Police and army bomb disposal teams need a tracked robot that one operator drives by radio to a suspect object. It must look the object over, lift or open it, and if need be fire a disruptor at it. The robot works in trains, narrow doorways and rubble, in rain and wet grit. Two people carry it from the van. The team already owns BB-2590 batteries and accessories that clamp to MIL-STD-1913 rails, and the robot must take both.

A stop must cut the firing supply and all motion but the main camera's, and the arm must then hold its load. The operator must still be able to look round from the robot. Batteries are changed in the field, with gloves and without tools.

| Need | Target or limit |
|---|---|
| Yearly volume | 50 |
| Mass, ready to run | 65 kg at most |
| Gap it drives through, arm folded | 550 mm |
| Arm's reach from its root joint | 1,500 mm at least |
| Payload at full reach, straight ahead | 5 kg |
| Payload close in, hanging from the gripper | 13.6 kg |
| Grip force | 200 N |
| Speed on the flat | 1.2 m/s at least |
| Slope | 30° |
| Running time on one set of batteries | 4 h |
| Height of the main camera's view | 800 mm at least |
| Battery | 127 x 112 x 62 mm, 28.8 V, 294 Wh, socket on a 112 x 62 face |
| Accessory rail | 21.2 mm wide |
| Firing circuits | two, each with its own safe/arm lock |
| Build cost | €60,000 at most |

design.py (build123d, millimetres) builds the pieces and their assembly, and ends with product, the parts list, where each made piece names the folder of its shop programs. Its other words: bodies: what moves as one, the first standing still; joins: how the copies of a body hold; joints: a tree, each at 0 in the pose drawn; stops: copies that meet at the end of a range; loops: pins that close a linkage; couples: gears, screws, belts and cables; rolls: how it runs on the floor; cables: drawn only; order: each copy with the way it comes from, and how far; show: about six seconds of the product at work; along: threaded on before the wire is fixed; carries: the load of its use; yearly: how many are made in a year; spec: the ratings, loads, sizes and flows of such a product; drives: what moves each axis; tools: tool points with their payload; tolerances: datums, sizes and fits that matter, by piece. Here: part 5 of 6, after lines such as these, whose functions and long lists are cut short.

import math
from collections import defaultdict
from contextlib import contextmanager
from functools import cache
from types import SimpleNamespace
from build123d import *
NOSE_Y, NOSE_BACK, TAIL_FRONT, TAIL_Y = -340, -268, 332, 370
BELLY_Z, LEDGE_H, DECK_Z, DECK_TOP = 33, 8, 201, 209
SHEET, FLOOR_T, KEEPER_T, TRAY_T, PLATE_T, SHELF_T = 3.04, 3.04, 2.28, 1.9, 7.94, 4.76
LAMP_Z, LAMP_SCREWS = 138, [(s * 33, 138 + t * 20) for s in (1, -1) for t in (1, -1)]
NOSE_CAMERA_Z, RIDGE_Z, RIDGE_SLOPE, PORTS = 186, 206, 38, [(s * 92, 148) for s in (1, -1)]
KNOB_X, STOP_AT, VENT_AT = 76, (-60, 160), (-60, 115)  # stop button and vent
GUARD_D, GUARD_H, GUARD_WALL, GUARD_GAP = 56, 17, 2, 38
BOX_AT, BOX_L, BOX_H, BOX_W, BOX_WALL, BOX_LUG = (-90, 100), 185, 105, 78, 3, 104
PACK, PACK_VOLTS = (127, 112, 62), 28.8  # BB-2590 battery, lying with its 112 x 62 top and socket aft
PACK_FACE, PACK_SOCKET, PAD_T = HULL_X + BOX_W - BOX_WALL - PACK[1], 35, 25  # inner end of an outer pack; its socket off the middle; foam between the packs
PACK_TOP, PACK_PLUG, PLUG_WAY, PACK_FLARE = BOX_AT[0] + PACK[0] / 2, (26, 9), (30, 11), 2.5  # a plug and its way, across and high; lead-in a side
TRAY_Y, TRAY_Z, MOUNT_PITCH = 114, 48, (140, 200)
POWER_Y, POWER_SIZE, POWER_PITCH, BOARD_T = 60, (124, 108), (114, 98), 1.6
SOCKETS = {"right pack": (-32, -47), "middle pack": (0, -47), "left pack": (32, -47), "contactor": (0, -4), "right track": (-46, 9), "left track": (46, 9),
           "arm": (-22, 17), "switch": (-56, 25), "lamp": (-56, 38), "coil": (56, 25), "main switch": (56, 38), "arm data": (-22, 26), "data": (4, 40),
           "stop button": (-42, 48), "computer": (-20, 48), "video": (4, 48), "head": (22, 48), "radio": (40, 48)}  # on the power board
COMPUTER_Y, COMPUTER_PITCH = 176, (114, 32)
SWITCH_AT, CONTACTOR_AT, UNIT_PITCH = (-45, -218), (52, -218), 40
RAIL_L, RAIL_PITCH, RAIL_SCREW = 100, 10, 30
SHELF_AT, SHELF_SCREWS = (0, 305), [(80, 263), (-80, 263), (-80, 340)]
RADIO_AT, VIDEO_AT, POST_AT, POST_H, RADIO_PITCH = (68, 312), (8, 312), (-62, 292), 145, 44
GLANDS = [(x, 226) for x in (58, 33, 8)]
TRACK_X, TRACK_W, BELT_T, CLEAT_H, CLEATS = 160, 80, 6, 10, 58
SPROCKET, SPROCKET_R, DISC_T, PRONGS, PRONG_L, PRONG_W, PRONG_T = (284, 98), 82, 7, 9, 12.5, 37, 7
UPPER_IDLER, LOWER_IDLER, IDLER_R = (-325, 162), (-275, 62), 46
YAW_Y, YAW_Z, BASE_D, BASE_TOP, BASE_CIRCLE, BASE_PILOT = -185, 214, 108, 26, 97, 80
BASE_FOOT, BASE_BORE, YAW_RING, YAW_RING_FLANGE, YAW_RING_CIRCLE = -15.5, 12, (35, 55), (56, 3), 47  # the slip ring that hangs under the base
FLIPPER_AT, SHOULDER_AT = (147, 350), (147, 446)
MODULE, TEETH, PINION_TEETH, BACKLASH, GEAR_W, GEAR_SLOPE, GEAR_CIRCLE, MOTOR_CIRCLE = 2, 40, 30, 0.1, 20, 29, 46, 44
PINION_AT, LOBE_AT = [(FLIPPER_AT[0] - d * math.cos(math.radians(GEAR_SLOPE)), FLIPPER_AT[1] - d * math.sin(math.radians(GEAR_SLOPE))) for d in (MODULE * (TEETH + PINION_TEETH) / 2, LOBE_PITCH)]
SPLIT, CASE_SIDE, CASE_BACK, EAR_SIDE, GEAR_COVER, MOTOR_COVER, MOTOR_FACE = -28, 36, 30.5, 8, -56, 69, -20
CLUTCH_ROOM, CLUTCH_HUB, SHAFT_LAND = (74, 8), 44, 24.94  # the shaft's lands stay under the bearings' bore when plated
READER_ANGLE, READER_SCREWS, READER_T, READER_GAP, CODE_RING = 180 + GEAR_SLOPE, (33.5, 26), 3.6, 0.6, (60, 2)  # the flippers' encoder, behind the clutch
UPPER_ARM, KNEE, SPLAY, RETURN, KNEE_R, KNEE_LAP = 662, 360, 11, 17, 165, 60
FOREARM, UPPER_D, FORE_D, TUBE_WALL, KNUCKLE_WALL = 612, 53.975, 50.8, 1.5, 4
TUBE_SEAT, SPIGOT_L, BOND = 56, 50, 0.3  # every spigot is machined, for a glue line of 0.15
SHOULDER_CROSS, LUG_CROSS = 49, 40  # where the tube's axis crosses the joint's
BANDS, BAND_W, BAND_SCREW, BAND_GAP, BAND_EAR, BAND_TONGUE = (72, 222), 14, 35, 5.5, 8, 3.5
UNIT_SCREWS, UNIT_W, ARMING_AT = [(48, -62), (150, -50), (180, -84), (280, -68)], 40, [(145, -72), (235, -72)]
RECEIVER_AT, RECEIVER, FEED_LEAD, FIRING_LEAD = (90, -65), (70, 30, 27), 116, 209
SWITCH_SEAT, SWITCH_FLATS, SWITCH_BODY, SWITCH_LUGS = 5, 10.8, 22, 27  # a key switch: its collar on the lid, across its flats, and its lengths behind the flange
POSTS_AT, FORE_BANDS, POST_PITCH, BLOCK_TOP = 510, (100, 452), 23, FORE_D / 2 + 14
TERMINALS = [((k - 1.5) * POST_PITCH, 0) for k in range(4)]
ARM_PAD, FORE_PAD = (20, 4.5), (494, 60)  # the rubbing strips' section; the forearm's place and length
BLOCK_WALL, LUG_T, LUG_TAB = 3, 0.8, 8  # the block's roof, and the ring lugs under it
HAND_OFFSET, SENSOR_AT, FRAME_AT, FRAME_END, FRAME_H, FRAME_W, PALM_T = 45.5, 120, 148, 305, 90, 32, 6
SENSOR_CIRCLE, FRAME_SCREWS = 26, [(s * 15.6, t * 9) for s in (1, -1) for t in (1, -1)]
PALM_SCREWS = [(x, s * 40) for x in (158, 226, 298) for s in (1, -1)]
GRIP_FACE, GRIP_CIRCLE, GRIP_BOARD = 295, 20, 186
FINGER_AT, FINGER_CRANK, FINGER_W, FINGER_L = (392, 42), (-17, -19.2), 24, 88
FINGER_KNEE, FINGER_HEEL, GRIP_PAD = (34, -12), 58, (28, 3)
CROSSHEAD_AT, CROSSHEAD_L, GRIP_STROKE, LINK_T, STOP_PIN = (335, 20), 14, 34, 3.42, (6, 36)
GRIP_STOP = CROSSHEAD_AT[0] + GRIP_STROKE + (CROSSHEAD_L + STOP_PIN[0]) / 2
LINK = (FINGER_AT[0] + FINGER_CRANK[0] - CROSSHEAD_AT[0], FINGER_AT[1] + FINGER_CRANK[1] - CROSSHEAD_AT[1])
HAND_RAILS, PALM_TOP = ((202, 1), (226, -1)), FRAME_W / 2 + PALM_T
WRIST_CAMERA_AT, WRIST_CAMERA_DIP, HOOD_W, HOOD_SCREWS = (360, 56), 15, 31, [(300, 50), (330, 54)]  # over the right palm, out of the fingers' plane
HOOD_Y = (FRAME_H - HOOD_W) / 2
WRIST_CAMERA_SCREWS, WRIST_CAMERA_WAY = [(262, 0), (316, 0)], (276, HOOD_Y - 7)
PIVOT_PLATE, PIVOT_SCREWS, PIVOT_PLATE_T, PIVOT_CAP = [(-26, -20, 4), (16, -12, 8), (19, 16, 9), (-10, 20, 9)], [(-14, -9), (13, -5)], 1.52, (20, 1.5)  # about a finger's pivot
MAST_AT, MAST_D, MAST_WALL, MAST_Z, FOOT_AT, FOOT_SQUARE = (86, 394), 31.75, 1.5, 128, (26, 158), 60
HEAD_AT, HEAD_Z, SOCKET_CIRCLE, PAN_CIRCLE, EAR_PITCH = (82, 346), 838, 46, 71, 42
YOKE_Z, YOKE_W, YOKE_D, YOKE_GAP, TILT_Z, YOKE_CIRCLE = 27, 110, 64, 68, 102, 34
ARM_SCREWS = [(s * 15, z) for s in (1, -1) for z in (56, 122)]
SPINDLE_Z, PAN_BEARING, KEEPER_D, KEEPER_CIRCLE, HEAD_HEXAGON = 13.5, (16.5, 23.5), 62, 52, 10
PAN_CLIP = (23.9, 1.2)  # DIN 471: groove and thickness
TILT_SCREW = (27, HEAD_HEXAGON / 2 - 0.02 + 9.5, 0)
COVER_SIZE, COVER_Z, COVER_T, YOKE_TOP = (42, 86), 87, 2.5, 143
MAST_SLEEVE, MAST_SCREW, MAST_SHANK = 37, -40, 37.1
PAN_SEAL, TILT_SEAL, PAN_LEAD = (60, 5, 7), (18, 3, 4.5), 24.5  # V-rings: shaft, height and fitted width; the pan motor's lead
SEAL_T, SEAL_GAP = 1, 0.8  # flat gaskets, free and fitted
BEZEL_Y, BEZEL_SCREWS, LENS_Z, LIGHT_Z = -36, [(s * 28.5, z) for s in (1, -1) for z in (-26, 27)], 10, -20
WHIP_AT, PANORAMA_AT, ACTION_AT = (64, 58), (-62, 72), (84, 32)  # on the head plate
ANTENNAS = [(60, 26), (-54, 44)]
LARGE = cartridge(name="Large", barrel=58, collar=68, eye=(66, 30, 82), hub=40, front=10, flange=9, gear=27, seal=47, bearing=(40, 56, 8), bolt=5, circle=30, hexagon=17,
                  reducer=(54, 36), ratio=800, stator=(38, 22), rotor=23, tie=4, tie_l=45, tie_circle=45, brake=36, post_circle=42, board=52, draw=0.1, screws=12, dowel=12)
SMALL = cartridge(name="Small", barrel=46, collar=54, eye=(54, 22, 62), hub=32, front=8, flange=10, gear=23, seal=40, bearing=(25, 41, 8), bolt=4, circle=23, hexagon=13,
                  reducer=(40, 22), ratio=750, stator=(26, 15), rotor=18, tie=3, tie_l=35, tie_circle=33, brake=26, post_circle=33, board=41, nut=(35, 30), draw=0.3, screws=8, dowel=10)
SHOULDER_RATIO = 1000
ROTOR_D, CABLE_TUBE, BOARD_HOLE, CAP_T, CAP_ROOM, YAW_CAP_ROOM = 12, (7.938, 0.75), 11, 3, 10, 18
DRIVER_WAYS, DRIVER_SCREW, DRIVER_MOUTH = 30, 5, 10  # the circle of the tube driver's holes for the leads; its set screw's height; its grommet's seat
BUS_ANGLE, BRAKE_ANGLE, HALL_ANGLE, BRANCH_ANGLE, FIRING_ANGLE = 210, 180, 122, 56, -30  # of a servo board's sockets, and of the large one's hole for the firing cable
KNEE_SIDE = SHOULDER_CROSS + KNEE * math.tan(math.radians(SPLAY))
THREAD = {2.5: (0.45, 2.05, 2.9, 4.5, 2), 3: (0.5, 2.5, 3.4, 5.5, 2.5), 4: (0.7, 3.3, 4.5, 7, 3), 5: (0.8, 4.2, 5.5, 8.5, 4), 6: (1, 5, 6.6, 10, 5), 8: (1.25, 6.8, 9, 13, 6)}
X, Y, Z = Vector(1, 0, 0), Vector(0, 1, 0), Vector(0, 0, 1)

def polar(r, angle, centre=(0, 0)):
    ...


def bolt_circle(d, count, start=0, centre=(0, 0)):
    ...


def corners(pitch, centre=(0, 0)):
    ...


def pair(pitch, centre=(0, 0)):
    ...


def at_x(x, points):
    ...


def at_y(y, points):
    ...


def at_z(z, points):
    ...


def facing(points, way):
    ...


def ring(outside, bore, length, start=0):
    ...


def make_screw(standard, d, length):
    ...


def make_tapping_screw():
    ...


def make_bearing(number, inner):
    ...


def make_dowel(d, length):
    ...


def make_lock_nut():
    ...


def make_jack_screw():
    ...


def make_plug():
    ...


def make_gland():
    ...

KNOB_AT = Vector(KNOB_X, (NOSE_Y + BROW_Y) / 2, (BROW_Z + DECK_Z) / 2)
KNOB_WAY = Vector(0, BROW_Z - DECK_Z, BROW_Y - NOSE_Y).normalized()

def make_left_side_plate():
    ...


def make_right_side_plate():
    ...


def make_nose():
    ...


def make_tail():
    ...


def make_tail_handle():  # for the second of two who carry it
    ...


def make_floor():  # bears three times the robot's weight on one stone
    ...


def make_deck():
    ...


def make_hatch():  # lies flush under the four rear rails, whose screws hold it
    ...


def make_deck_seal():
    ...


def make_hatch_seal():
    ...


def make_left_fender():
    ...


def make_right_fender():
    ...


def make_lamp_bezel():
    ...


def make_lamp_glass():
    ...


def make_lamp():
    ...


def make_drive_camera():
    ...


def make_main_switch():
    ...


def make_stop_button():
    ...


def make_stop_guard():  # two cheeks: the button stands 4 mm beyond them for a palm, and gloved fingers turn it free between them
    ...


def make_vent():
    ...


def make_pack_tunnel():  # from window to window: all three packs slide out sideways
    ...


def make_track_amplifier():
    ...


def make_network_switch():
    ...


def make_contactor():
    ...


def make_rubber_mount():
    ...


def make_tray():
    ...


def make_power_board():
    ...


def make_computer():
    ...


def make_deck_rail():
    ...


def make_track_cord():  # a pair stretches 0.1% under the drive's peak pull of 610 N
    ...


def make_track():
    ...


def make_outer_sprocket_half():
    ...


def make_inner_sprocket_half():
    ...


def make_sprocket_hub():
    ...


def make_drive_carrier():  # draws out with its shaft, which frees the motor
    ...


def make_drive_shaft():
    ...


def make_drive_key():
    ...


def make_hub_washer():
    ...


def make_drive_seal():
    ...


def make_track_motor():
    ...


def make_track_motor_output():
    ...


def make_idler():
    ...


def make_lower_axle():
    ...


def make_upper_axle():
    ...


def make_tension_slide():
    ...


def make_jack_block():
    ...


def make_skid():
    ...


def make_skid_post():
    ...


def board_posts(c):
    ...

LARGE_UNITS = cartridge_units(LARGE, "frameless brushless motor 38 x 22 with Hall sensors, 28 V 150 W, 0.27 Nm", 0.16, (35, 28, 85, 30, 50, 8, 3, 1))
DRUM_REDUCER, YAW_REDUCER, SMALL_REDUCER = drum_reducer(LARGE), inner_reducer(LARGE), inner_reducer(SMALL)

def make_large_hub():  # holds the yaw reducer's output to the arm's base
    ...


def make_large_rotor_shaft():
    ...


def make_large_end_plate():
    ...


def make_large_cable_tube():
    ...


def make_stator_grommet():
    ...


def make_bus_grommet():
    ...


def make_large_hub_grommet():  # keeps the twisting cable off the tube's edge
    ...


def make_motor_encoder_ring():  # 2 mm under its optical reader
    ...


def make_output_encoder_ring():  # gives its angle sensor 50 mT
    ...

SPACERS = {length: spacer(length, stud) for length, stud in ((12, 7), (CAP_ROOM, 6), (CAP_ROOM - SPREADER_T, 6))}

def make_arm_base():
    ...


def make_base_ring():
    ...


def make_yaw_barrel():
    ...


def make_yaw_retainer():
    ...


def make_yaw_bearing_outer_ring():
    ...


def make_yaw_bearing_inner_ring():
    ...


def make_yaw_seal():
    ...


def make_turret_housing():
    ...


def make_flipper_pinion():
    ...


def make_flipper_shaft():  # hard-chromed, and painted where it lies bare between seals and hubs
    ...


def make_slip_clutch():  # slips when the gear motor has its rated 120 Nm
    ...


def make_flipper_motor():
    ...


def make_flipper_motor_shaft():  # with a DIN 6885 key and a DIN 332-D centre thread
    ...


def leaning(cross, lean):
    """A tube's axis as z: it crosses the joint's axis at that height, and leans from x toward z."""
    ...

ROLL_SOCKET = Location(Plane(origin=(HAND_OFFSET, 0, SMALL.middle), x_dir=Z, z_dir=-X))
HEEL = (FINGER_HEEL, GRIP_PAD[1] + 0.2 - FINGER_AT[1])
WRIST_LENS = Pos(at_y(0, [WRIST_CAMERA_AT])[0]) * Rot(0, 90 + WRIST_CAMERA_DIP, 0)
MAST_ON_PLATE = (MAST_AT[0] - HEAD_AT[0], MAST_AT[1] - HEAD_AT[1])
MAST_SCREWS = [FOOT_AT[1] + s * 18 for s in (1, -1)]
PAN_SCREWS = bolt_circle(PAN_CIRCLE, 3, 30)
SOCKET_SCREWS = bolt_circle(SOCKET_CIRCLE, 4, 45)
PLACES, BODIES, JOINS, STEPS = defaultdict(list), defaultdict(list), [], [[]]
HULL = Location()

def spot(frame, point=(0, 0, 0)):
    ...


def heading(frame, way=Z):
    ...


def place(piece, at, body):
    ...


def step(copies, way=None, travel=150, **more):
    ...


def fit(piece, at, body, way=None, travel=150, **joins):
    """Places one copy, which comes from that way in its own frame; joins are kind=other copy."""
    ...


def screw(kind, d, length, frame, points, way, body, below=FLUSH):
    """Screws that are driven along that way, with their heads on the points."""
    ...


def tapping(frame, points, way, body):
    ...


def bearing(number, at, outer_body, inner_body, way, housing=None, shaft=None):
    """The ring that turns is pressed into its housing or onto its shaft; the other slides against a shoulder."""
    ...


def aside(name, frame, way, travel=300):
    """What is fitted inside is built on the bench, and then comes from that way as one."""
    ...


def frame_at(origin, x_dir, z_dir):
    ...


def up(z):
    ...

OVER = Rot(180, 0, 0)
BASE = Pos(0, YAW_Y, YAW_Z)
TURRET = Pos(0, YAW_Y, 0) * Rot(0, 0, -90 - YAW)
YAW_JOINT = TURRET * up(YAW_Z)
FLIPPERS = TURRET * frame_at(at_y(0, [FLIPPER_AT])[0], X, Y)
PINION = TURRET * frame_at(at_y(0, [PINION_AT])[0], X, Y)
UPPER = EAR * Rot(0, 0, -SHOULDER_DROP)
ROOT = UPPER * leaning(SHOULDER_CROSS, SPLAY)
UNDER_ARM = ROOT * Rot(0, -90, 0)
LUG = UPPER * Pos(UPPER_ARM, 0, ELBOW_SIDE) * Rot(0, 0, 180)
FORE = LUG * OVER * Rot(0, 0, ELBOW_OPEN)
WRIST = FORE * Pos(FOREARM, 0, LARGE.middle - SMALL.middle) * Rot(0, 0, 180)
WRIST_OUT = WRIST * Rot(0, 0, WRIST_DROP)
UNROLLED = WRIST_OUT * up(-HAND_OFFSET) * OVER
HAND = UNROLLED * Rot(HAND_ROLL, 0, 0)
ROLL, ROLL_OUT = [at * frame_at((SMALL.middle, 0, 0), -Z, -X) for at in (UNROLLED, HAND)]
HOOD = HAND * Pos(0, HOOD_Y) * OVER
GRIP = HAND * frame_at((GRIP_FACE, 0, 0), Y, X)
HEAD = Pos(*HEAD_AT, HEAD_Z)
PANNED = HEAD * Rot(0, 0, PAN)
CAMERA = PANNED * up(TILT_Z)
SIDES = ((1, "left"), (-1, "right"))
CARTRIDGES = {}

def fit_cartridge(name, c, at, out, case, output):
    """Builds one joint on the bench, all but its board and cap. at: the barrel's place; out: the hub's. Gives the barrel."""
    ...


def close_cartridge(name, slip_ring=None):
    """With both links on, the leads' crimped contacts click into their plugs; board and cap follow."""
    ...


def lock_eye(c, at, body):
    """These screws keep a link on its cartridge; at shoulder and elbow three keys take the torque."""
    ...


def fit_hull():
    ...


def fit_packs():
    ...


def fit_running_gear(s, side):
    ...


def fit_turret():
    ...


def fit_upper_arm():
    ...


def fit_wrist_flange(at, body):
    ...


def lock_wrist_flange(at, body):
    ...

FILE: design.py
def fit_gripper():
    fit("Gripper frame", HAND, "hand")
    step([place("Grip motor", GRIP, "hand"), place("Grip screw", GRIP, "grip screw")], heading(GRIP, -Z), 250)
    screw("cap", 3, 16, HAND, at_x(FRAME_END, bolt_circle(GRIP_CIRCLE, 4, 45)), -X, "hand")
    crosshead = fit("Crosshead", HAND * Pos(CROSSHEAD_AT[0], 0, 0), "crosshead", X)
    for name, at in (("upper", HAND), ("lower", HAND * OVER)):
        pivot = at * Pos(*FINGER_AT)
        fit("Link pin", at * Pos(*CROSSHEAD_AT, -15), "crosshead", Z, press=crosshead)
        links = [at * Pos(*CROSSHEAD_AT, z) * Rot(0, 0, math.degrees(math.atan2(LINK[1], LINK[0]))) for z in (-FINGER_W / 2 - 0.25 - LINK_T, FINGER_W / 2 + 0.25)]
        fit("Finger link", links[0], f"{name} links", -Z)
        with aside(f"{name} finger", at, Z):
            finger = fit("Finger", pivot, f"{name} finger")
            fit("Link pin", pivot * Pos(*FINGER_CRANK, -15), f"{name} finger", Z, press=finger)
            for way, side in ((X, -90), ((Vector(FINGER_KNEE) - HEEL).normalized(), 90)):
                fit("Finger pad", pivot * frame_at(way * GRIP_PAD[0] / 2 + HEEL, way, way.rotate(Axis.Z, side)), f"{name} finger", Z, 10, glue=finger)
        fit("Finger link", links[1], f"{name} links", Z)
    with aside("right palm", HAND, -Z):
        palm, board = fit("Right palm", HAND * up(-FRAME_W / 2), "hand"), HAND * Pos(GRIP_BOARD, 0, CAP_ROOM - FRAME_W / 2)
        step([place(f"Spacer {CAP_ROOM}", board * Pos(*p, -CAP_ROOM), "hand") for p in board_posts(LARGE)], heading(HAND))
        fit("Grip board", board, "hand", Z)
        screw("button", 2.5, 6, board, at_z(BOARD_T, board_posts(LARGE)), -Z, "hand")
    fit("Stop pin", HAND * Pos(GRIP_STOP, 0, -STOP_PIN[1] / 2), "hand", Z)
    cover = fit("Left palm", HAND * up(FRAME_W / 2), "hand", Z)
    for s in (1, -1):
        screw("sunk", 4, 12, HAND, at_z(s * (FRAME_W / 2 + PALM_T), PALM_SCREWS), Z * -s, "hand")
        fit("Finger pin", HAND * Pos(FINGER_AT[0], s * FINGER_AT[1], -20), "hand", Z, press=palm)
    for x, s in HAND_RAILS:
        at = HAND * frame_at((x, s * FRAME_H / 2, 0), X, Y * s)
        fit("Hand rail", at, "hand", Z)
        screw("cap", 4, 12, at, [(t * RAIL_SCREW, 0, 5) for t in (1, -1)], -Z, "hand")
    fit("Bus grommet", HAND * Pos(*WRIST_CAMERA_WAY, 1 - PALM_TOP), "hand", -Z, 10, press=palm)
    with aside("wrist camera", HOOD, Z):
        housing = fit("Wrist camera housing", HOOD, "hand")
        fit("Wrist camera", HOOD * WRIST_LENS, "hand", Z, glue=housing)
        for s in (1, -1):
            tapping(HOOD, at_y(s * (HOOD_W / 2 - 2.5), HOOD_SCREWS), Y * -s, "hand")
    screw("cap", 4, 10, HOOD, at_z(PALM_TOP + 4.5, WRIST_CAMERA_SCREWS), -Z, "hand")
    plate = HAND * OVER * Pos(*FINGER_AT, -PALM_TOP - PIVOT_PLATE_T)
    fit("Pivot plate", plate, "hand", -Z)
    screw("button", 2.5, 6, plate, at_z(0, PIVOT_SCREWS), Z, "hand")
    for at, seat in ((HAND, cover), (HAND * OVER, palm)):
        for s in (1, -1):
            fit("Pivot cap", at * Pos(FINGER_AT[0], s * FINGER_AT[1], PALM_TOP - PIVOT_CAP[1]), "hand", Z, 10, glue=seat)
    fit("Force sensor", HAND, "hand", -X)
    screw("cap", 4, 16, HAND, at_x(SENSOR_AT + 20, FRAME_SCREWS), X, "hand")
    fit("Hand tube", ROLL_OUT * OVER, "hand", -Z)
    screw("cap", 5, 12, HAND, at_x(SENSOR_AT - 5, bolt_circle(SENSOR_CIRCLE, 4)), X, "hand")


def fit_forearm():
    """The cables are dropped through the bonded link while both eyes are open, and their ends are threaded into the barrels in plain sight.
    They lie in the barrels' grooves and the eyes' channels while these slide together, and come out the same way."""
    along = FORE * leaning(LARGE.middle, 0)
    with aside("forearm", FORE, Z, 130):
        tube = fit("Forearm tube", along * up(TUBE_SEAT), "forearm")
        for x, turn, way in zip(FORE_BANDS, (0, 180), (-Z, Z)):
            strap = along * up(x) * Rot(0, 0, turn)
            fit("Forearm band", strap, "forearm", way, clamp=tube)
            screw("cap", 4, 20, strap, [(BAND_GAP / 2 + BAND_EAR, -BAND_SCREW, 0)], -X, "forearm")
        fit("Elbow eye", FORE, "forearm", -X, glue=tube)
        fit("Wrist eye", WRIST, "forearm", -X, glue=tube)
        block = FORE * Pos(POSTS_AT, 0, LARGE.middle)
        fit("Forearm pad", FORE * Pos(FORE_PAD[0], 0, LARGE.middle), "forearm", -Y, glue=tube)
        fit("Lead grommet", block * facing([(-POST_PITCH, FORE_D / 2 - 4.5, 0)], Y)[0], "forearm", Z, 20, press=tube)
        with aside("terminals", block, Y):
            fit("Terminal block", block, "forearm", glue=tube)
            for x, z in TERMINALS:
                under = block * frame_at((x, BLOCK_TOP - BLOCK_WALL, z), X if x < -POST_PITCH else -X, -Y)
                fit("Binding post", under * up(-BLOCK_WALL) * OVER, "forearm", Z)
                fit("Ring lug", under, "forearm", Z)
                fit("Post nut", under * up(LUG_T), "forearm", Z)
        with aside("wrist drive", WRIST, -Z):
            fit_cartridge("wrist pitch", SMALL, WRIST, WRIST_OUT, "forearm", "wrist")
            fit_wrist_flange(ROLL * ROLL_SOCKET, "wrist")
        lock_eye(SMALL, WRIST, "forearm")
        with aside("hand", UNROLLED, Z):
            fit_cartridge("wrist roll", SMALL, ROLL, ROLL_OUT, "wrist", "hand")
            fit("Roll eye", ROLL, "wrist", Z)
            lock_eye(SMALL, ROLL, "wrist")
            fit_wrist_flange(ROLL_OUT * OVER, "hand")
            with aside("gripper", HAND, X):
                fit_gripper()
            lock_wrist_flange(ROLL_OUT * OVER, "hand")
            close_cartridge("wrist roll", "Roll slip ring")
        lock_wrist_flange(ROLL * ROLL_SOCKET, "wrist")
        close_cartridge("wrist pitch")
    lock_eye(LARGE, FORE, "forearm")
    close_cartridge("elbow")


def fit_radios():
    top = DECK_TOP + SHELF_T
    with aside("radios", HULL, Z):
        fit("Radio shelf", up(DECK_TOP), "hull")
        for piece, at in (("Radio", RADIO_AT), ("Video transmitter", VIDEO_AT)):
            fit(piece, Pos(*at, top), "hull", Z, 250)
            screw("sunk", 4, 12, HULL, at_z(DECK_TOP, pair(RADIO_PITCH, at)), Z, "hull")
        guard = frame_at((VIDEO_AT[0] - 25 - SHELF_T, VIDEO_AT[1], top + 135), Y, X)
        fit("Radio guard", guard, "hull", -Z)
        screw("button", 4, 10, guard, at_z(0, pair(50)), Z, "hull")
        fit("Camera post", Pos(*POST_AT, top), "hull", Z, 250)
        screw("sunk", 5, 12, HULL, at_z(DECK_TOP, [POST_AT]), Z, "hull")
        fit("Deck camera", Pos(*POST_AT, top + POST_H), "hull", Z)
    screw("button", 4, 12, HULL, at_z(top, SHELF_SCREWS), -Z, "hull")


def fit_head():
    with aside("yoke", PANNED, Z):
        yoke = fit("Yoke", PANNED, "head")
        fit("Pan seal", PANNED * up(YOKE_Z - 1 + PAN_SEAL[2]) * OVER, "head", Z, press=yoke)
    screw("cap", 3, 12, PANNED, at_z(40, bolt_circle(YOKE_CIRCLE, 3)), -Z, "head")
    with aside("camera", CAMERA, Z):
        shell = fit("Camera shell", CAMERA, "camera")
        fit("Zoom camera", CAMERA * frame_at((0, 33.5, LENS_Z), X, -Y), "camera", Z, glue=shell)
        for s in (1, -1):
            fit("Tilt seal", CAMERA * facing([(s * (YOKE_GAP / 2 - TILT_SEAL[2]), 0, 0)], X * s)[0], "camera", Z, press=shell)
        fit("Bezel gasket", CAMERA * frame_at((0, BEZEL_Y + (SEAL_GAP + SEAL_T) / 2, 0), X, -Y), "camera", Z)
        with aside("camera front", CAMERA, -Y):
            bezel = fit("Camera bezel", CAMERA, "camera")
            fit("Camera window", CAMERA * frame_at((0, BEZEL_Y, LENS_Z), X, -Y), "camera", -Z, glue=bezel)
            fit("Head lamp", CAMERA * frame_at((0, BEZEL_Y, LIGHT_Z), X, -Y), "camera", -Z, glue=bezel)
        tapping(CAMERA, at_y(BEZEL_Y - 3.5, BEZEL_SCREWS), Y, "camera")
    motor = CAMERA * frame_at((49, 0, 0), Y, -X)
    step([place("Head motor", motor, "head"), place("Head motor output", motor * Rot(0, 0, 30), "camera")], heading(motor, -Z))
    tapping(CAMERA, [TILT_SCREW], -Y, "camera")
    tapping(motor, at_z(0, pair(EAR_PITCH)), Z, "head")
    pivot = CAMERA * frame_at((-42.5, 0, 0), Y, X)
    with aside("tilt pivot", pivot, -Z):
        outer, _ = bearing("6801", pivot * up(1.5), "head", "camera", Z, shaft=fit("Tilt pivot", pivot, "camera", glue=shell))
    JOINS.append([outer, yoke, "glue"])
    for s in (1, -1):
        cover = PANNED * frame_at((s * (YOKE_W / 2 - COVER_T), 0, 0), Y * s, X * s)
        fit("Yoke gasket", cover * up(-(SEAL_GAP + SEAL_T) / 2), "head", Z)
        fit("Yoke cover", cover, "head", Z)
        tapping(cover, at_z(COVER_T, ARM_SCREWS), -Z, "head")


def fit_mast():
    foot = fit("Mast foot", HULL, "hull", Y)
    screw("cap", 6, 16, HULL, at_y(TAIL_Y + 8, corners((FOOT_SQUARE, FOOT_SQUARE), FOOT_AT)), -Y, "hull")
    with aside("mast", HULL, Z, 450):
        plate = fit("Head plate", HEAD, "hull")
        fit("Lead grommet", HEAD * Pos(PAN_LEAD, 0, -PLATE_T), "hull", -Z, press=plate)
        motor = [place("Head motor", HEAD, "hull"), place("Head motor output", PANNED, "head")]
        step(motor, [0, 0, 1])
        screw("cap", 3, 8, HEAD, at_z(2.5, pair(EAR_PITCH)), -Z, "hull")
        brushes = [place("Slip ring", HEAD * OVER, "hull"), place("Slip ring rotor", HEAD * OVER, "head")]
        step(brushes, [0, 0, -1])
        JOINS.extend([[brushes[0], plate, "glue"], [brushes[1], motor[1], "glue"]])
        fit("Pan base", HEAD, "hull", Z)
        screw("cap", 4, 16, HEAD, at_z(-PLATE_T, PAN_SCREWS), Z, "hull")
        with aside("pan spindle", HEAD, Z):
            spindle = fit("Pan spindle", PANNED, "head", glue=motor[1])
            fit("Pan grommet", PANNED * up(YOKE_Z - 3), "head", Z, press=spindle)
            fit("Pan keeper", HEAD * up(PAN_BEARING[1]), "hull", -Z)
            bearing("6805", HEAD * up(PAN_BEARING[0]), "hull", "head", -Z, shaft=spindle)
            fit("Small circlip", PANNED * up(PAN_BEARING[0] - PAN_CLIP[1]), "head", -Z, snap=spindle)
        screw("sunk", 3, 10, HEAD, at_z(PAN_BEARING[1] + KEEPER_T, bolt_circle(KEEPER_CIRCLE, 3, 90)), -Z, "hull")
        fit_head()
        under = HEAD * Pos(*MAST_ON_PLATE, -PLATE_T)
        socket = fit("Mast socket", under, "hull", -Z)
        screw("cap", 4, 12, under, at_z(-5, SOCKET_SCREWS), Z, "hull")
        mast = fit("Mast", Pos(*MAST_AT, MAST_Z), "hull", -Z, glue=socket, clamp=foot)
        fit("Mast screw", under * frame_at((MAST_SLEEVE / 2, 0, MAST_SCREW), Z, X), "hull", Z, 46)
        fit("Lock nut", under * frame_at((MAST_SLEEVE / 2 - MAST_SHANK, 0, MAST_SCREW), Z, -X), "hull", Z, 12)
        fit("Action camera", HEAD * Pos(*ACTION_AT, -PLATE_T) * OVER, "hull", Z)
        fit("Mast plug", Pos(*MAST_AT, MAST_Z), "hull", -Z, press=mast)
        fit("Whip antenna", HEAD * Pos(*WHIP_AT), "hull", Z)
        fit("Panoramic camera", HEAD * Pos(*PANORAMA_AT), "hull", Z)
        step([place("Dipole antenna", HEAD * Pos(*p, -PLATE_T) * OVER, "hull") for p in ANTENNAS], [0, 0, -1])
    screw("cap", 5, 25, HULL, [(MAST_AT[0] + 12, MAST_AT[1] + 26, z) for z in MAST_SCREWS], -X, "hull")


fit_hull()
for s, side in SIDES:
    fit_running_gear(s, side)
fit_turret()
fit_upper_arm()
fit_forearm()
fit_radios()
fit_mast()
fit_packs()


# ======== Motion

def hinge(name, on, moves, frame, way=Z, limits=None, point=(0, 0, 0), **more):
    return {"name": name, "type": "hinge", "on": on, "moves": moves, "at": spot(frame, point), "axis": heading(frame, way), **({"range": limits} if limits else {}), **more}


JOINTS = [
    hinge("yaw", "hull", "turret", BASE, after={"shoulder": 90, "flippers": 130}),
    hinge("flippers", "turret", "flippers", FLIPPERS, -Z, [-20, 160]),
    hinge("flipper pinion", "turret", "flipper pinion", PINION, -Z, point=(0, 0, SPLIT)),
    hinge("shoulder", "turret", "upper arm", UPPER, Z, [0, 220], after={"elbow": 205}),
    hinge("elbow", "upper arm", "forearm", FORE, Z, [0, 340], after={"shoulder": 90}),
    hinge("wrist pitch", "forearm", "wrist", WRIST, -Z, [0, 290], after={"elbow": 90}),
    hinge("wrist roll", "wrist", "hand", ROLL, -Z, after={"elbow": 90, "wrist pitch": 90}),
    {"name": "grip", "type": "slide", "on": "hand", "moves": "crosshead", "at": spot(HAND, (CROSSHEAD_AT[0], 0, 0)), "axis": heading(HAND, X), "range": [0, GRIP_STROKE], "after": {"elbow": 90}},
    hinge("grip screw", "hand", "grip screw", GRIP),
    hinge("pan", "hull", "head", HEAD, point=(0, 0, YOKE_Z)),
    hinge("tilt", "head", "camera", CAMERA, -X, [-45, 90]),
]
COUPLES = [
    {"follows": "flipper pinion", "drive": "flippers", "ratio": -TEETH / PINION_TEETH, "between": ["Flipper pinion-1", "Flipper gear-1"]},
    {"follows": "grip screw", "drive": "grip", "ratio": -360 / THREAD[8][0], "between": ["Grip screw-1", "Crosshead-1"]},
]
DRIVES = [
    {"joint": "flippers", "by": ["Flipper motor-1", "Flipper motor shaft-1"], "rated": 110, "peak": 160, "speed": 20, "brake": True},
    {"joint": "grip", "by": ["Grip motor-1", "Grip screw-1"], "rated": 400, "peak": 2000, "speed": 11},
    {"joint": "pan", "by": ["Head motor-1", "Head motor output-1"], "rated": 1, "peak": 2, "speed": 90},
    {"joint": "tilt", "by": ["Head motor-2", "Head motor output-2"], "rated": 1, "peak": 2, "speed": 60},
]
LOOPS = []
for name, at in (("upper", HAND), ("lower", HAND * OVER)):
    JOINTS += [hinge(f"{name} finger", "hand", f"{name} finger", at * Pos(*FINGER_AT)), hinge(f"{name} links", "crosshead", f"{name} links", at * Pos(*CROSSHEAD_AT))]
    LOOPS.append({"between": [f"{name} links", f"{name} finger"], "at": spot(at * Pos(*FINGER_AT), FINGER_CRANK), "axis": heading(at)})
# The reducers are 65% efficient. The shoulder has 0.27 Nm x 1000 x 0.65 = 175 Nm at 5.4 A, and 260 at 8 A; at 800:1 that is 140 and 208; the wrist has 0.065 Nm x 750 x 0.65.
# Yaw, shoulder and elbow are held to less current, for what the shoulder's bearing, its reducer and the elbow's screws bear.
for name, rated, peak, speed in (("yaw", 80, 100, 30), ("shoulder", 170, 200, 25), ("elbow", 130, 200, 35), ("wrist pitch", 31, 60, 60), ("wrist roll", 31, 60, 90)):
    unit = CARTRIDGES[name]
    JOINTS.append(hinge(f"{name} rotor", unit.case, f"{name} rotor", unit.at, point=(0, 0, unit.size.room)))
    COUPLES.append({"follows": f"{name} rotor", "drive": name, "ratio": -(SHOULDER_RATIO if name == "shoulder" else unit.size.ratio), "between": [unit.gears[2], unit.gears[0 if unit.size is LARGE else 1]], "unit": True})
    DRIVES.append({"joint": name, "by": unit.motor, "rated": rated, "peak": peak, "speed": speed, "brake": True})
for k, (s, side) in enumerate(SIDES, 1):
    JOINTS.append(hinge(f"{side} track", "hull", f"{side} sprocket", Pos(s * TRACK_X, *SPROCKET), X))
    DRIVES.append({"joint": f"{side} track", "by": [f"Track motor-{k}", f"Track motor output-{k}"], "rated": 22, "peak": 50, "speed": 960, "brake": True})
    for n, (name, centre, half) in enumerate(((f"{side} upper idler", UPPER_IDLER, "Outer"), (f"{side} lower idler", LOWER_IDLER, "Inner")), 2 * k - 1):
        JOINTS.append(hinge(name, "hull", name, Pos(s * TRACK_X, *centre), X))
        COUPLES.append({"follows": name, "drive": f"{side} track", "between": [f"Idler-{n}", f"{half} sprocket half-{k}"], "belt": f"Track-{k}"})


# ======== Cables
#
# Rails
#   Packs     3 x BB-2590, 28.8 V, 882 Wh, 10 A each (18 A for 5 s), each through a fuse and an ideal diode on the power board
#   Motors    28.8 V, 27 A (50 A for 5 s), through the contactor. Its coil hangs on the main switch, the stop button and the
#             board's link watchdog in series: each of them cuts tracks, flippers, arm and firing unit, and the brakes close by their springs.
#             The diodes take no current back: the amplifiers' choppers burn the 120 W of a descent, against the side plates
#   Tracks    each amplifier is set to draw 12.5 A at most: 22 Nm up to 750 degrees a second, 17 Nm at full speed, 50 Nm at a crawl
#   Arm       12 A of the motor rail, behind a 15 A blade fuse under the hatch: shoulder 4.6 A, elbow 4.9 A and flippers 3.5 A at full load
#             and speed, which the computer doesn't ask of all three at once. With both tracks that is 37 A for 5 s at most; then it holds the sum to 27 A.
#             The yaw slip ring (20 A) and the bus's PTFE cores (0.75 mm2 at least) outlast that fuse as far as the wrist pitch board
#   Hand      2.5 A for roll, grip, force sensor and camera, behind a 3 A fuse at each small servo board's outlet; the roll slip ring bears 4 A a pole
#   Branch    0.1 A for the firing receiver, behind a 0.5 A fuse on the shoulder's board; its wires bear 2 A
#   Switched  28.8 V, 5 A fuse, 2.9 A used, behind the main switch: radio, video transmitter, coil and the 12 V converter
#   12 V      5 A, 3.9 A used: computer, switch, lamps, head motors, zoom camera and the 5 V converter
#   5 V       1.5 A: watchdog, and the drive camera through the switch's video port
# Loads
#   Track motors, their brakes and encoders    a track amplifier each (20 A, 40 A peak in the motor), by a 7 mm hybrid cable
#   Yaw, shoulder, elbow, wrist pitch, roll    the cartridge's servo board (8 A peak) by its motor, Hall and brake leads; both encoders are chips on that board
#   Flipper motor, brake and encoder           its own driver, in the arm bus between yaw and shoulder
#   Flipper shaft's absolute encoder           that driver's SSI input and 5 V, by a lead through the window between clutch and motor
#   Grip motor, force sensor, wrist camera     the grip board, with a socket each for the motor, its Hall sensors, the force sensor and the camera
#   Firing receiver                            the shoulder board's fused branch socket; each channel goes through its key switch
#   Binding posts                              a screened cable of their own, which passes the elbow's board through a hole and has its one plug under that cap
#   Pan motor                                  its own driver, on a branch of the mast cable ahead of the pan slip ring; the head stays on after a stop
#   Tilt motor, zoom camera, lamp              their own drivers, on the mast cable behind the pan slip ring; the camera switches the lamp
#   Deck camera                                the video transmitter's camera port
#   Panoramic and action cameras               their own cells, without a lead
# Data: radio, video transmitter, head and arm each have their pairs in the power board's sockets, which lead them to the computer's data cable
# The mast cable has 12 V and two pairs: one brings the zoom camera's video down, the other is an RS-485 line to pan motor, tilt motor and camera
# The arm bus (supply and CAN) runs from board to board through the hollow joints and the yaw and roll slip rings, with 120 ohms on the power
# board and on the grip board. Where it twists it is loose, finely stranded PTFE cores without a jacket, laid straight at mid range.
# The video pair runs with them and passes each board by an in-line plug; all are drawn as one cable

CABLES = []
BUS, THIN_BUS, CORE, LEAD, COAX, MAST_CABLE, BEND = 3.5, 3, 2.3, 2, 5, 6.4, 3.15  # diameters; a bend's radius in diameters


def cable(d, *legs, finish="black rubber", radius=None):
    """Each leg is a body, a frame and corners in that frame; the corners are rounded."""
    spots = [(body, (frame * Pos(p)).position) for body, frame, points in legs for p in points]
    ways = [(b - a).normalized() for (_, a), (_, b) in zip(spots, spots[1:])]
    through, radius = [], radius or BEND * d
    for (body, at), before, after in zip(spots, ways[:1] + ways, ways + ways[-1:]):
        half = math.radians(before.get_angle(after)) / 2
        arc = [(at - before * radius * math.tan(half), before), (at + after * radius * math.tan(half), after)]
        if half > 0.4:
            arc.insert(1, (at + (after - before).normalized() * radius * (1 / math.cos(half) - 1), (before + after).normalized()))
        through += [[body, [round(v, 3) for v in p], [round(v, 4) for v in way]] for p, way in (arc if half > 0.01 else arc[:1])]
    CABLES.append({"d": d, "finish": finish, "through": through})


def in_hull(d, *points, **looks):
    cable(d, ("hull", HULL, points), **looks)


def plug(name, z, pin=(0, 0)):
    """Up from a socket of the power board to that height."""
    x, y = SOCKETS[name][0] + pin[0], POWER_Y + SOCKETS[name][1] + pin[1]
    return (x, y, TRAY_Z + 8 + BOARD_T), (x, y, z)


def wire_hull():
    port, (cx, cy), pack_y = [(SWITCH_AT[0] + 16 * k, SWITCH_AT[1]) for k in range(-2, 3)], CONTACTOR_AT, PACK_TOP + PACK_PLUG[1] / 2
    poles, outer = ((-1, "red plastic"), (1, "black plastic")), PACK_FACE + PACK[1] / 2 - PACK_SOCKET
    for name, x, loop in (("left", outer, 176), ("middle", PACK_SOCKET, 192), ("right", -outer, 174)):
        for pole, finish in poles:
            in_hull(3, *plug(f"{name} pack", loop, (2.5 * pole, 0)), *[(x + 1.6 * pole, pack_y, z) for z in (loop, BOX_AT[1] + PACK_PLUG[0] / 2)], finish=finish)
    for s, side in SIDES:
        for pole, finish in poles:
            feed = plug(f"{side} track", 112, (0, 3.6 * pole))
            in_hull(4.5, *feed, (s * 85, feed[0][1], 112), finish=finish)
        in_hull(7, (s * 96, 156, 150), (s * 96, 196, 150), (s * 76, 246, 172), (s * 76, SPROCKET[0], 172), (s * 76, SPROCKET[0], SPROCKET[1] + 44))
        in_hull(THIN_BUS, (s * 85, 145, 118), (s * 46, 145, 118), (s * 46, 145, 100), finish="grey plastic")
        z = 172 + 8 * s
        in_hull(6, *plug("contactor", z, (0, 3.6 * s)), (cx + 10 * s, cy, z), (cx + 10 * s, cy, BELLY_Z + 54), finish="red plastic")
    in_hull(THIN_BUS, *plug("coil", 154), (cx, -176, 154), (cx, -176, 62), (cx, cy + 19.5, 62))
    in_hull(THIN_BUS, *plug("main switch", 160), (KNOB_X, 20, 160), KNOB_AT - KNOB_WAY * 35, KNOB_AT - KNOB_WAY * 12)
    in_hull(THIN_BUS, *plug("stop button", STOP_AT[1]), *at_z(STOP_AT[1], [(STOP_AT[0], 200), (STOP_AT[0], TAIL_Y + GUARD_WALL - 14)]))
    in_hull(THIN_BUS, *plug("lamp", 156), (-62, -160, 156), (0, -290, LAMP_Z), (0, NOSE_Y + 16, LAMP_Z))
    in_hull(THIN_BUS, *plug("switch", 162), (*port[0], 162), (*port[0], BELLY_Z + 16))
    in_hull(THIN_BUS, (0, NOSE_Y + 18, NOSE_CAMERA_Z - 8), (0, -280, NOSE_CAMERA_Z - 8), (*port[4], 130), (*port[4], BELLY_Z + 16), finish="grey plastic")
    in_hull(COAX, (-46, 170, 100), (-46, 170, 182), (*port[1], 182), (*port[1], BELLY_Z + 16), finish="grey plastic")
    for d, feed in ((BUS, plug("computer", 76)), (COAX, plug("data", 82, (-8, 0)))):
        in_hull(d, *feed, (feed[1][0], COMPUTER_Y - 48, feed[1][2]))


def wire_mast():
    (x, y), shelf, under = MAST_AT, DECK_TOP + SHELF_T, HEAD_Z - PLATE_T
    for name, gland, (u, v), reach in (("radio", GLANDS[0], RADIO_AT, 47), ("video", GLANDS[2], VIDEO_AT, 41)):
        in_hull(COAX, *plug(name, 125), (*gland, 125), (*gland, shelf + 40), (u, v - reach, shelf + 40))
    in_hull(MAST_CABLE, *plug("head", 135), (*GLANDS[1], 135), (*GLANDS[1], 274), (118, 256, 272), (130, 366, 276), (176, 400, 312), (146, 402, 346), (x + 20, y + 2, 384), (x + 20, y, 600),
            (x + 15, y - 22, 680), (x - 26, y - 34, 745), (*HEAD_AT, 790), (*HEAD_AT, HEAD_Z - BOARD_T - CAP_ROOM), radius=28)
    left, right, whip = [(HEAD_AT[0] + u, HEAD_AT[1] + v) for u, v in (*ANTENNAS, WHIP_AT)]
    radio, video = [[(u + s * 12, v + reach, shelf + z) for s in (1, -1)] for (u, v), reach, z in ((RADIO_AT, 45, 178), (VIDEO_AT, 39, 162))]
    in_hull(COAX, radio[0], Vector(radio[0]) + (3, 14, 0), (112, 378, 390), (150, 396, 350), (182, 404, 310), (140, 392, 266), (x + 12, y + 18, 262), (x + 12, y + 18, 690), (left[0], y + 10, 770),
            (left[0], y + 10, under - 11), (left[0], left[1] + 9.5, under - 11))
    in_hull(COAX, radio[1], Vector(radio[1]) + Y * 26, (x - 19, y - 6, 470), (x - 17, y - 12, 690), (right[0] + 6, right[1] - 22, 752), (right[0] - 28, right[1], 778), (right[0] - 28, right[1], under - 11),
            (right[0] - 9.5, right[1], under - 11))
    in_hull(COAX, video[0], Vector(video[0]) + Y * 44, (x - 19, y + 6, 440), (x - 19, y + 6, 640), (x - 12, y + 28, 700), (*whip, 780), (*whip, HEAD_Z - 7))
    in_hull(BUS, video[1], Vector(video[1]) + Y * 16, (POST_AT[0], video[1][1] + 16, video[1][2]), (POST_AT[0], POST_AT[1] + 16, video[1][2]))
    cable(LEAD, ("hull", HEAD, [(0, 0, -30), (PAN_LEAD, 0, -20), (PAN_LEAD, 0, 6), (17, 0, 6)]))
    top = TILT_Z - 13
    cable(2.6, ("head", PANNED, [(-1.5, 0, 8), (-1.5, 0, 41), (-10, -8, 41), (-38, -7.5, 41), (-47, -7.5, 50), (-47, -7.5, 66), (-51, 0, TILT_Z), (-38, 0, TILT_Z)]), ("camera", CAMERA, [(-19, 0, 0)]))
    cable(2.6, ("head", PANNED, [(1.5, 0, 8), (1.5, 0, 41), (10, -8, 41), (38, -7.5, 41), (46, -7.5, 49), (46, -7.5, 66), (44, -11, 78), (44, -11, top)]))
    cable(1.4, ("camera", CAMERA, [(0, BEZEL_Y + 5, LIGHT_Z), (0, 0, LIGHT_Z), (0, 0, LENS_Z - 22)]))


def from_board(name, side=0):
    """From a servo board's lower socket along the barrel's cable way and out of its side."""
    unit = CARTRIDGES[name]
    c = unit.size
    return unit.case, unit.at, at_y(side, [(c.way, c.board_z), (c.way, c.web + 3), (c.way + 12, c.web + 3)])


def to_board(name, d, side=0):
    """Through a joint's cable tube, where the cable twists, to the board's upper socket."""
    unit = CARTRIDGES[name]
    z = unit.size.board_z + BOARD_T + 5
    return (unit.output, unit.at, [(0, side, 5)]), (unit.case, unit.at, [(0, side, z), (*polar(BEND * d + 4, BUS_ANGLE, (0, side)), z - 2)])


def backward(*legs):
    return [(body, frame, points[::-1]) for body, frame, points in legs[::-1]]

def wire_arm():
    for unit in CARTRIDGES.values():
        c = unit.size
        cable(LEAD, (unit.case, unit.at, [(0.55, c.lead - 1, c.end - 5), (0.55, c.lead, c.end - 1), (0.55, c.lead, c.brake_z + 1), (0, c.lead + 1, c.board_z)]), finish="blue plastic")
        hall = [(*polar(c.brake / 2 + 3, HALL_ANGLE), c.board_z + z) for z in (-6, 0)]
        cable(1, (unit.case, unit.at, [(-1, c.lead - 1.4, c.end - 5), (-1, c.lead, c.end - 1), (-1, c.lead, c.brake_z + 6), *hall]), finish="grey plastic")
        cable(1, (unit.case, unit.at, [(*polar(c.brake / 2 + out, BRAKE_ANGLE), z) for out, z in ((0, c.brake_z + 6), (3.5, c.brake_z + 6), (3.5, c.board_z))]), finish="red plastic")
    stator, rotor, over = YAW_Y + YAW_RING[0] / 2, BASE_FOOT - LARGE.board_z, BOARD_T + YAW_CAP_ROOM - 1.5
    in_hull(LEAD, *plug("arm data", 168), (0, stator + 30, 168), (0, stator, 168), finish="grey plastic")
    leads, down = YAW_JOINT * up(LARGE.board_z) * Rot(0, 0, BUS_ANGLE), DRIVER_WAYS / 2
    for d, (x, y), finish in ((CORE, (0, 1.2), "red plastic"), (CORE, (0, -1.2), "black plastic"), (1.6, (1.6, 0), "grey plastic")):
        if d == CORE:
            z = 152 + 2 * y
            in_hull(d, *plug("arm", z, (2 * y, 0)), (0, stator + 30, z), (0, stator, z), finish=finish)
        cable(d, ("turret", leads, [(x, y, rotor), (x, y, over - x), (down - x, y, over - x), (down - x, y, BOARD_T)]), finish=finish)
    cable(1.2, ("turret", TURRET, [*at_y(CLUTCH_ROOM[1] - 3, [polar(r, READER_ANGLE, FLIPPER_AT) for r in (36.5, 41)]), *at_y(42, [polar(41, READER_ANGLE, FLIPPER_AT)]), *at_y(50, [polar(25, GEAR_SLOPE, PINION_AT)])]),
          finish="grey plastic")
    cable(1.6, ("wrist", ROLL * up(SMALL.board_z), [(*polar(r, BUS_ANGLE), z) for r, z in ((5, 8), (12, 8), (12, BOARD_T))]))
    low, high = (46, YAW_Z + LARGE.web + 4), (46, 339)
    cable(BUS, from_board("yaw"), ("turret", TURRET, [*at_y(0, [low]), *at_y(50, [low, polar(25, 221, PINION_AT)])]))
    cable(BUS, ("turret", TURRET, [*at_y(50, [polar(25, 150, PINION_AT), high]), *at_y(-15, [high, (83, 385)]), *at_y(-20, [(114, 400), SHOULDER_AT])]), *to_board("shoulder", BUS))
    cable(BUS, from_board("shoulder", -0.8), ("upper arm", ROOT, [(0, 0, 110)]), ("upper arm", UPPER, [(KNEE, 0, KNEE_SIDE)]), ("upper arm", LUG, [(0, -1.1, LUG_CROSS)]), *to_board("elbow", BUS, 1.1))
    cable(THIN_BUS, from_board("elbow", 1), ("forearm", FORE, at_z(LARGE.middle, [(110, 0), (FOREARM - 70, 0)])), *backward(from_board("wrist pitch")))
    body, frame, points = from_board("wrist roll")
    cable(THIN_BUS, (body, frame, [points[0], (SMALL.way, 0, SMALL.web + 6), (36, 0, SMALL.middle)]), *to_board("wrist pitch", THIN_BUS))
    board, face = HAND * Pos(GRIP_BOARD, 0, CAP_ROOM - FRAME_W / 2), GRIP_FACE - 80 - GRIP_BOARD
    cable(THIN_BUS, ("hand", ROLL, [(0, 0, SMALL.board_z - 6)]), ("hand", HAND, [(FRAME_AT + 8, 0, 0)]), ("hand", board, [(*polar(19, BUS_ANGLE), BOARD_T + 1.6)]))
    cable(1.6, ("hand", HAND, [(FRAME_AT, 0, -11.2)]), ("hand", board, [(*polar(LARGE.brake / 2 + 3.5, BRAKE_ANGLE), z) for z in (-5.2, 0)]))
    for d, y, socket, finish in ((LEAD, 6, (0, LARGE.lead + 1), "blue plastic"), (1, 3, polar(LARGE.brake / 2 + 3, HALL_ANGLE), "grey plastic")):
        cable(d, ("hand", board, [(*socket, 0), (*socket, -8), (face + y + 8, 21 + y, -8), (face + y + 8, 21 + y, 6), (face + y + 8, 11, 6)]), finish=finish)
    x, y = WRIST_CAMERA_WAY
    cable(LEAD, ("hand", board, [(LARGE.way, 0, 0), (LARGE.way, 0, -7.5), (face + 24, 20, -7.5)]), ("hand", HAND, [(x, y, -6), (x, y, -34), (x + 30, y - 2, -34), (x + 44, y - 2, -62)]),
          ("hand", HOOD * WRIST_LENS, [(0, HOOD_Y - y, -20)]), finish="grey plastic")


def wire_firing():
    (x, y), (length, width, _), red = RECEIVER_AT, RECEIVER, {"finish": "red plastic"}
    edge, lugs, low = y + width / 2, UNIT_W / 2 - 3 + SWITCH_SEAT - SWITCH_LUGS + 1.5, 7 - UNIT_W / 2
    splice = (FIRING_LEAD, edge - 6, 0)
    for side, finish in ((0.4, "red plastic"), (-0.4, "black plastic")):
        body, frame, (_, *way_out) = from_board("shoulder", 1.75 + side)
        corners_at = ((LARGE.way, BRANCH_ANGLE, 0), (LARGE.way, BRANCH_ANGLE, -8), (26, 40, -8), (26, 22, -8), (LARGE.way, 14, -8))  # round a spacer
        branch = [(*polar(r + side, a), LARGE.board_z + z) for r, a, z in corners_at] + [(LARGE.way, 1.75 + side, LARGE.brake_z + 3)]
        cable(0.8, (body, frame, branch + way_out), (body, UNDER_ARM, [(FEED_LEAD + side, side - 5, 0), (FEED_LEAD + side, edge, 0)]), finish=finish)
    for (u, v), way in zip(ARMING_AT, ([(x + length / 2, ARMING_AT[0][1], lugs)], [(x + length / 2, y, low), (FIRING_LEAD, y, low)])):
        cable(LEAD, ("upper arm", UNDER_ARM, [*way, (u - 3.1, v, lugs)]), **red)
        cable(1.4, ("upper arm", UNDER_ARM, [(u, v + 3.2, lugs), (u, v + 10, lugs), (FIRING_LEAD, v + 10, 0), splice]), **red)
    block, over, hole = FORE * Pos(POSTS_AT, 0, LARGE.middle), LARGE.board_z + 8, polar(LARGE.way, FIRING_ANGLE)
    body, frame, (_, *way_out) = from_board("elbow", -1.55)
    cable(LEAD, ("upper arm", UNDER_ARM, [splice, (FIRING_LEAD, -5, 0)]), ("upper arm", UPPER, [(KNEE, -4, KNEE_SIDE - 3)]), ("upper arm", LUG, [(0, 1.8, LUG_CROSS)]),
          ("upper arm", frame, [(0, -1.8, 5)]), (body, frame, [(0, -1.8, over), (*hole, over), (*hole, LARGE.board_z - 3.5), (LARGE.way, -1.55, LARGE.brake_z + 3.5), *way_out]),
          (body, block, [(110 - POSTS_AT, -4, 0), (-2 * POST_PITCH, 0, 4), (-POST_PITCH, 4, 0), (-POST_PITCH, FORE_D / 2 + 0.5, 0)]), **red)
    for k, (x, _) in enumerate(TERMINALS):
        tab, z = x - math.copysign(LUG_TAB - 2, x + POST_PITCH), 0.8 * max(k - 2, -1)
        cable(0.8, (body, block, [(-POST_PITCH, FORE_D / 2 + 0.5, z / 2), (-POST_PITCH, FORE_D / 2 + 3.2, z), (tab, FORE_D / 2 + 3.2, z), (tab, BLOCK_TOP - BLOCK_WALL - LUG_T, z)]), **red)


wire_hull()
wire_mast()
wire_arm()
wire_firing()

if __name__ == "__main__":
    assembly = Compound(children=[
        *[at * make_floor() for at in PLACES["Floor"]],  # Floor
        *[at * make_pack_tunnel() for at in PLACES["Pack tunnel"]],  # Pack tunnel
        *[at * make_tapping_screw() for at in PLACES["Tapping screw"]],  # Tapping screw
        *[at * make_nose() for at in PLACES["Nose"]],  # Nose
        *[at * make_lamp() for at in PLACES["Lamp"]],  # Lamp
        *[at * make_lamp_glass() for at in PLACES["Lamp glass"]],  # Lamp glass
        *[at * make_lamp_bezel() for at in PLACES["Lamp bezel"]],  # Lamp bezel
        *[at * make_screw("ISO7380", 4, 12) for at in PLACES["Button screw M4x12"]],  # Button screw M4x12
        *[at * make_screw("ISO7380", 4, 8) for at in PLACES["Button screw M4x8"]],  # Button screw M4x8
        *[at * make_drive_camera() for at in PLACES["Drive camera"]],  # Drive camera
        *[at * make_main_switch() for at in PLACES["Main switch"]],  # Main switch
        *[at * make_tail() for at in PLACES["Tail"]],  # Tail
        *[at * make_stop_guard() for at in PLACES["Stop guard"]],  # Stop guard
        *[at * make_stop_button() for at in PLACES["Stop button"]],  # Stop button
        *[at * make_vent() for at in PLACES["Vent"]],  # Vent
        *[at * make_tail_handle() for at in PLACES["Tail handle"]],  # Tail handle
        *[at * make_screw("ISO4762", 6, 20) for at in PLACES["Cap screw M6x20"]],  # Cap screw M6x20
        *[at * make_left_side_plate() for at in PLACES["Left side plate"]],  # Left side plate
        *[at * make_drive_carrier() for at in PLACES["Drive carrier"]],  # Drive carrier
        *[at * make_drive_shaft() for at in PLACES["Drive shaft"]],  # Drive shaft
        *[at * make_bearing("6004", inner=False) for at in PLACES["Bearing 6004 outer ring"]],  # Bearing 6004 outer ring
        *[at * make_bearing("6004", inner=True) for at in PLACES["Bearing 6004 inner ring"]],  # Bearing 6004 inner ring
        *[at * make_drive_seal() for at in PLACES["Drive seal"]],  # Drive seal
        *[at * make_drive_key() for at in PLACES["Drive key"]],  # Drive key
        *[at * make_track_motor() for at in PLACES["Track motor"]],  # Track motor
        *[at * make_track_motor_output() for at in PLACES["Track motor output"]],  # Track motor output
        *[at * make_screw("ISO10642", 6, 25) for at in PLACES["Countersunk screw M6x25"]],  # Countersunk screw M6x25
        *[at * make_track_amplifier() for at in PLACES["Track amplifier"]],  # Track amplifier
        *[at * make_screw("ISO7380", 4, 16) for at in PLACES["Button screw M4x16"]],  # Button screw M4x16
        *[at * make_lower_axle() for at in PLACES["Lower axle"]],  # Lower axle
        *[at * make_screw("ISO4762", 5, 12) for at in PLACES["Cap screw M5x12"]],  # Cap screw M5x12
        *[at * make_skid_post() for at in PLACES["Skid post"]],  # Skid post
        *[at * make_screw("ISO4762", 8, 20) for at in PLACES["Cap screw M8x20"]],  # Cap screw M8x20
        *[at * make_screw("ISO7380", 6, 16) for at in PLACES["Button screw M6x16"]],  # Button screw M6x16
        *[at * make_screw("ISO10642", 5, 16) for at in PLACES["Countersunk screw M5x16"]],  # Countersunk screw M5x16
        *[at * make_right_side_plate() for at in PLACES["Right side plate"]],  # Right side plate
        *[at * make_screw("ISO10642", 4, 12) for at in PLACES["Countersunk screw M4x12"]],  # Countersunk screw M4x12
        *[at * make_network_switch() for at in PLACES["Network switch"]],  # Network switch
        *[at * make_screw("ISO10642", 4, 10) for at in PLACES["Countersunk screw M4x10"]],  # Countersunk screw M4x10
        *[at * make_contactor() for at in PLACES["Contactor"]],  # Contactor
        *[at * make_rubber_mount() for at in PLACES["Rubber mount"]],  # Rubber mount
        *[at * make_screw("ISO10642", 4, 8) for at in PLACES["Countersunk screw M4x8"]],  # Countersunk screw M4x8
        *[at * make_tray() for at in PLACES["Tray"]],  # Tray
        *[at * ring(4.2, 3, 8) for at in PLACES["Tray standoff"]],  # Tray standoff
        *[at * make_power_board() for at in PLACES["Power board"]],  # Power board
        *[at * make_screw("ISO7380", 3, 6) for at in PLACES["Button screw M3x6"]],  # Button screw M3x6
        *[at * make_computer() for at in PLACES["Computer"]],  # Computer
        *[at * make_deck_seal() for at in PLACES["Deck seal"]],  # Deck seal
        *[at * make_deck() for at in PLACES["Deck"]],  # Deck
        *[at * make_gland() for at in PLACES["Gland"]],  # Gland
        *[at * make_hatch_seal() for at in PLACES["Hatch seal"]],  # Hatch seal
        *[at * make_hatch() for at in PLACES["Hatch"]],  # Hatch
        *[at * make_deck_rail() for at in PLACES["Deck rail"]],  # Deck rail
        *[at * make_screw("ISO4762", 4, 14) for at in PLACES["Cap screw M4x14"]],  # Cap screw M4x14
        *[at * make_sprocket_hub() for at in PLACES["Sprocket hub"]],  # Sprocket hub
        *[at * make_inner_sprocket_half() for at in PLACES["Inner sprocket half"]],  # Inner sprocket half
        *[at * make_outer_sprocket_half() for at in PLACES["Outer sprocket half"]],  # Outer sprocket half
        *[at * make_screw("ISO7380", 5, 16) for at in PLACES["Button screw M5x16"]],  # Button screw M5x16
        *[at * make_hub_washer() for at in PLACES["Hub washer"]],  # Hub washer
        *[at * make_tension_slide() for at in PLACES["Tension slide"]],  # Tension slide
        *[at * make_upper_axle() for at in PLACES["Upper axle"]],  # Upper axle
        *[at * make_screw("ISO4762", 5, 16) for at in PLACES["Cap screw M5x16"]],  # Cap screw M5x16
        *[at * ring(12, 6.4, 1.6) for at in PLACES["Slide washer"]],  # Slide washer
        *[at * make_screw("ISO4762", 6, 25) for at in PLACES["Cap screw M6x25"]],  # Cap screw M6x25
        *[at * make_jack_block() for at in PLACES["Jack block"]],  # Jack block
        *[at * make_jack_screw() for at in PLACES["Jack screw"]],  # Jack screw
        *[at * make_lock_nut() for at in PLACES["Lock nut"]],  # Lock nut
        *[at * make_screw("ISO4762", 4, 20) for at in PLACES["Cap screw M4x20"]],  # Cap screw M4x20
        *[at * make_idler() for at in PLACES["Idler"]],  # Idler
        *[at * make_bearing("6001", inner=False) for at in PLACES["Bearing 6001 outer ring"]],  # Bearing 6001 outer ring
        *[at * make_bearing("6001", inner=True) for at in PLACES["Bearing 6001 inner ring"]],  # Bearing 6001 inner ring
        *[at * ring(16, 8.4, 1.6) for at in PLACES["Axle washer"]],  # Axle washer
        *[at * make_screw("ISO7380", 8, 12) for at in PLACES["Button screw M8x12"]],  # Button screw M8x12
        *[at * make_skid() for at in PLACES["Skid"]],  # Skid
        *[at * make_track_cord() for at in PLACES["Track cord"]],  # Track cord
        *[at * make_track() for at in PLACES["Track"]],  # Track
        *[at * make_left_fender() for at in PLACES["Left fender"]],  # Left fender
        *[at * make_screw("ISO10642", 3, 10) for at in PLACES["Countersunk screw M3x10"]],  # Countersunk screw M3x10
        *[at * make_right_fender() for at in PLACES["Right fender"]],  # Right fender
        *[at * make_yaw_barrel() for at in PLACES["Yaw barrel"]],  # Yaw barrel
        *[at * make_bearing("6801", inner=False) for at in PLACES["Bearing 6801 outer ring"]],  # Bearing 6801 outer ring
        *[at * make_bearing("6801", inner=True) for at in PLACES["Bearing 6801 inner ring"]],  # Bearing 6801 inner ring
        *[at * LARGE_UNITS["stator"] for at in PLACES["Large stator"]],  # Large stator
        *[at * make_large_rotor_shaft() for at in PLACES["Large rotor shaft"]],  # Large rotor shaft
        *[at * LARGE_UNITS["rotor"] for at in PLACES["Large rotor"]],  # Large rotor
        *[at * make_large_end_plate() for at in PLACES["Large end plate"]],  # Large end plate
        *[at * make_stator_grommet() for at in PLACES["Stator grommet"]],  # Stator grommet
        *[at * make_bus_grommet() for at in PLACES["Bus grommet"]],  # Bus grommet
        *[at * YAW_REDUCER[0] for at in PLACES["Yaw reducer"]],  # Yaw reducer
        *[at * YAW_REDUCER[1] for at in PLACES["Yaw reducer output"]],  # Yaw reducer output
        *[at * YAW_REDUCER[2] for at in PLACES["Yaw reducer input"]],  # Yaw reducer input
        *[at * make_screw("ISO4762", 4, 45) for at in PLACES["Cap screw M4x45"]],  # Cap screw M4x45
        *[at * LARGE_UNITS["brake"] for at in PLACES["Yaw brake"]],  # Yaw brake
        *[at * LARGE_UNITS["brake disc"] for at in PLACES["Yaw brake disc"]],  # Yaw brake disc
        *[at * SPACERS[12] for at in PLACES["Spacer 12"]],  # Spacer 12
        *[at * make_motor_encoder_ring() for at in PLACES["Motor encoder ring"]],  # Motor encoder ring
        *[at * make_large_cable_tube() for at in PLACES["Large cable tube"]],  # Large cable tube
        *[at * make_output_encoder_ring() for at in PLACES["Output encoder ring"]],  # Output encoder ring
        *[at * make_yaw_bearing_outer_ring() for at in PLACES["Yaw bearing outer ring"]],  # Yaw bearing outer ring
        *[at * make_yaw_bearing_inner_ring() for at in PLACES["Yaw bearing inner ring"]],  # Yaw bearing inner ring
        *[at * make_yaw_retainer() for at in PLACES["Yaw retainer"]],  # Yaw retainer
        *[at * make_screw("ISO4762", 3, 10) for at in PLACES["Cap screw M3x10"]],  # Cap screw M3x10
        *[at * make_large_hub() for at in PLACES["Large hub"]],  # Large hub
        *[at * make_dowel(5, 12) for at in PLACES["Large dowel"]],  # Large dowel
        *[at * make_large_hub_grommet() for at in PLACES["Large hub grommet"]],  # Large hub grommet
        *[at * make_arm_base() for at in PLACES["Arm base"]],  # Arm base
        *[at * make_base_ring() for at in PLACES["Base ring"]],  # Base ring
        *[at * make_yaw_seal() for at in PLACES["Yaw seal"]],  # Yaw seal
        *[at * make_screw("ISO7380", 6, 40) for at in PLACES["Button screw M6x40"]],  # Button screw M6x40
        *[at * make_turret_housing() for at in PLACES["Turret housing"]],  # Turret housing
        *[at * make_plug() for at in PLACES["Plug"]],  # Plug
        *[at * make_flipper_motor() for at in PLACES["Flipper motor"]],  # Flipper motor
        *[at * make_flipper_motor_shaft() for at in PLACES["Flipper motor shaft"]],  # Flipper motor shaft
        *[at * make_screw("ISO4762", 4, 12) for at in PLACES["Cap screw M4x12"]],  # Cap screw M4x12
        *[at * make_flipper_pinion() for at in PLACES["Flipper pinion"]],  # Flipper pinion
        *[at * make_flipper_shaft() for at in PLACES["Flipper shaft"]],  # Flipper shaft
        *[at * make_slip_clutch() for at in PLACES["Slip clutch"]],  # Slip clutch
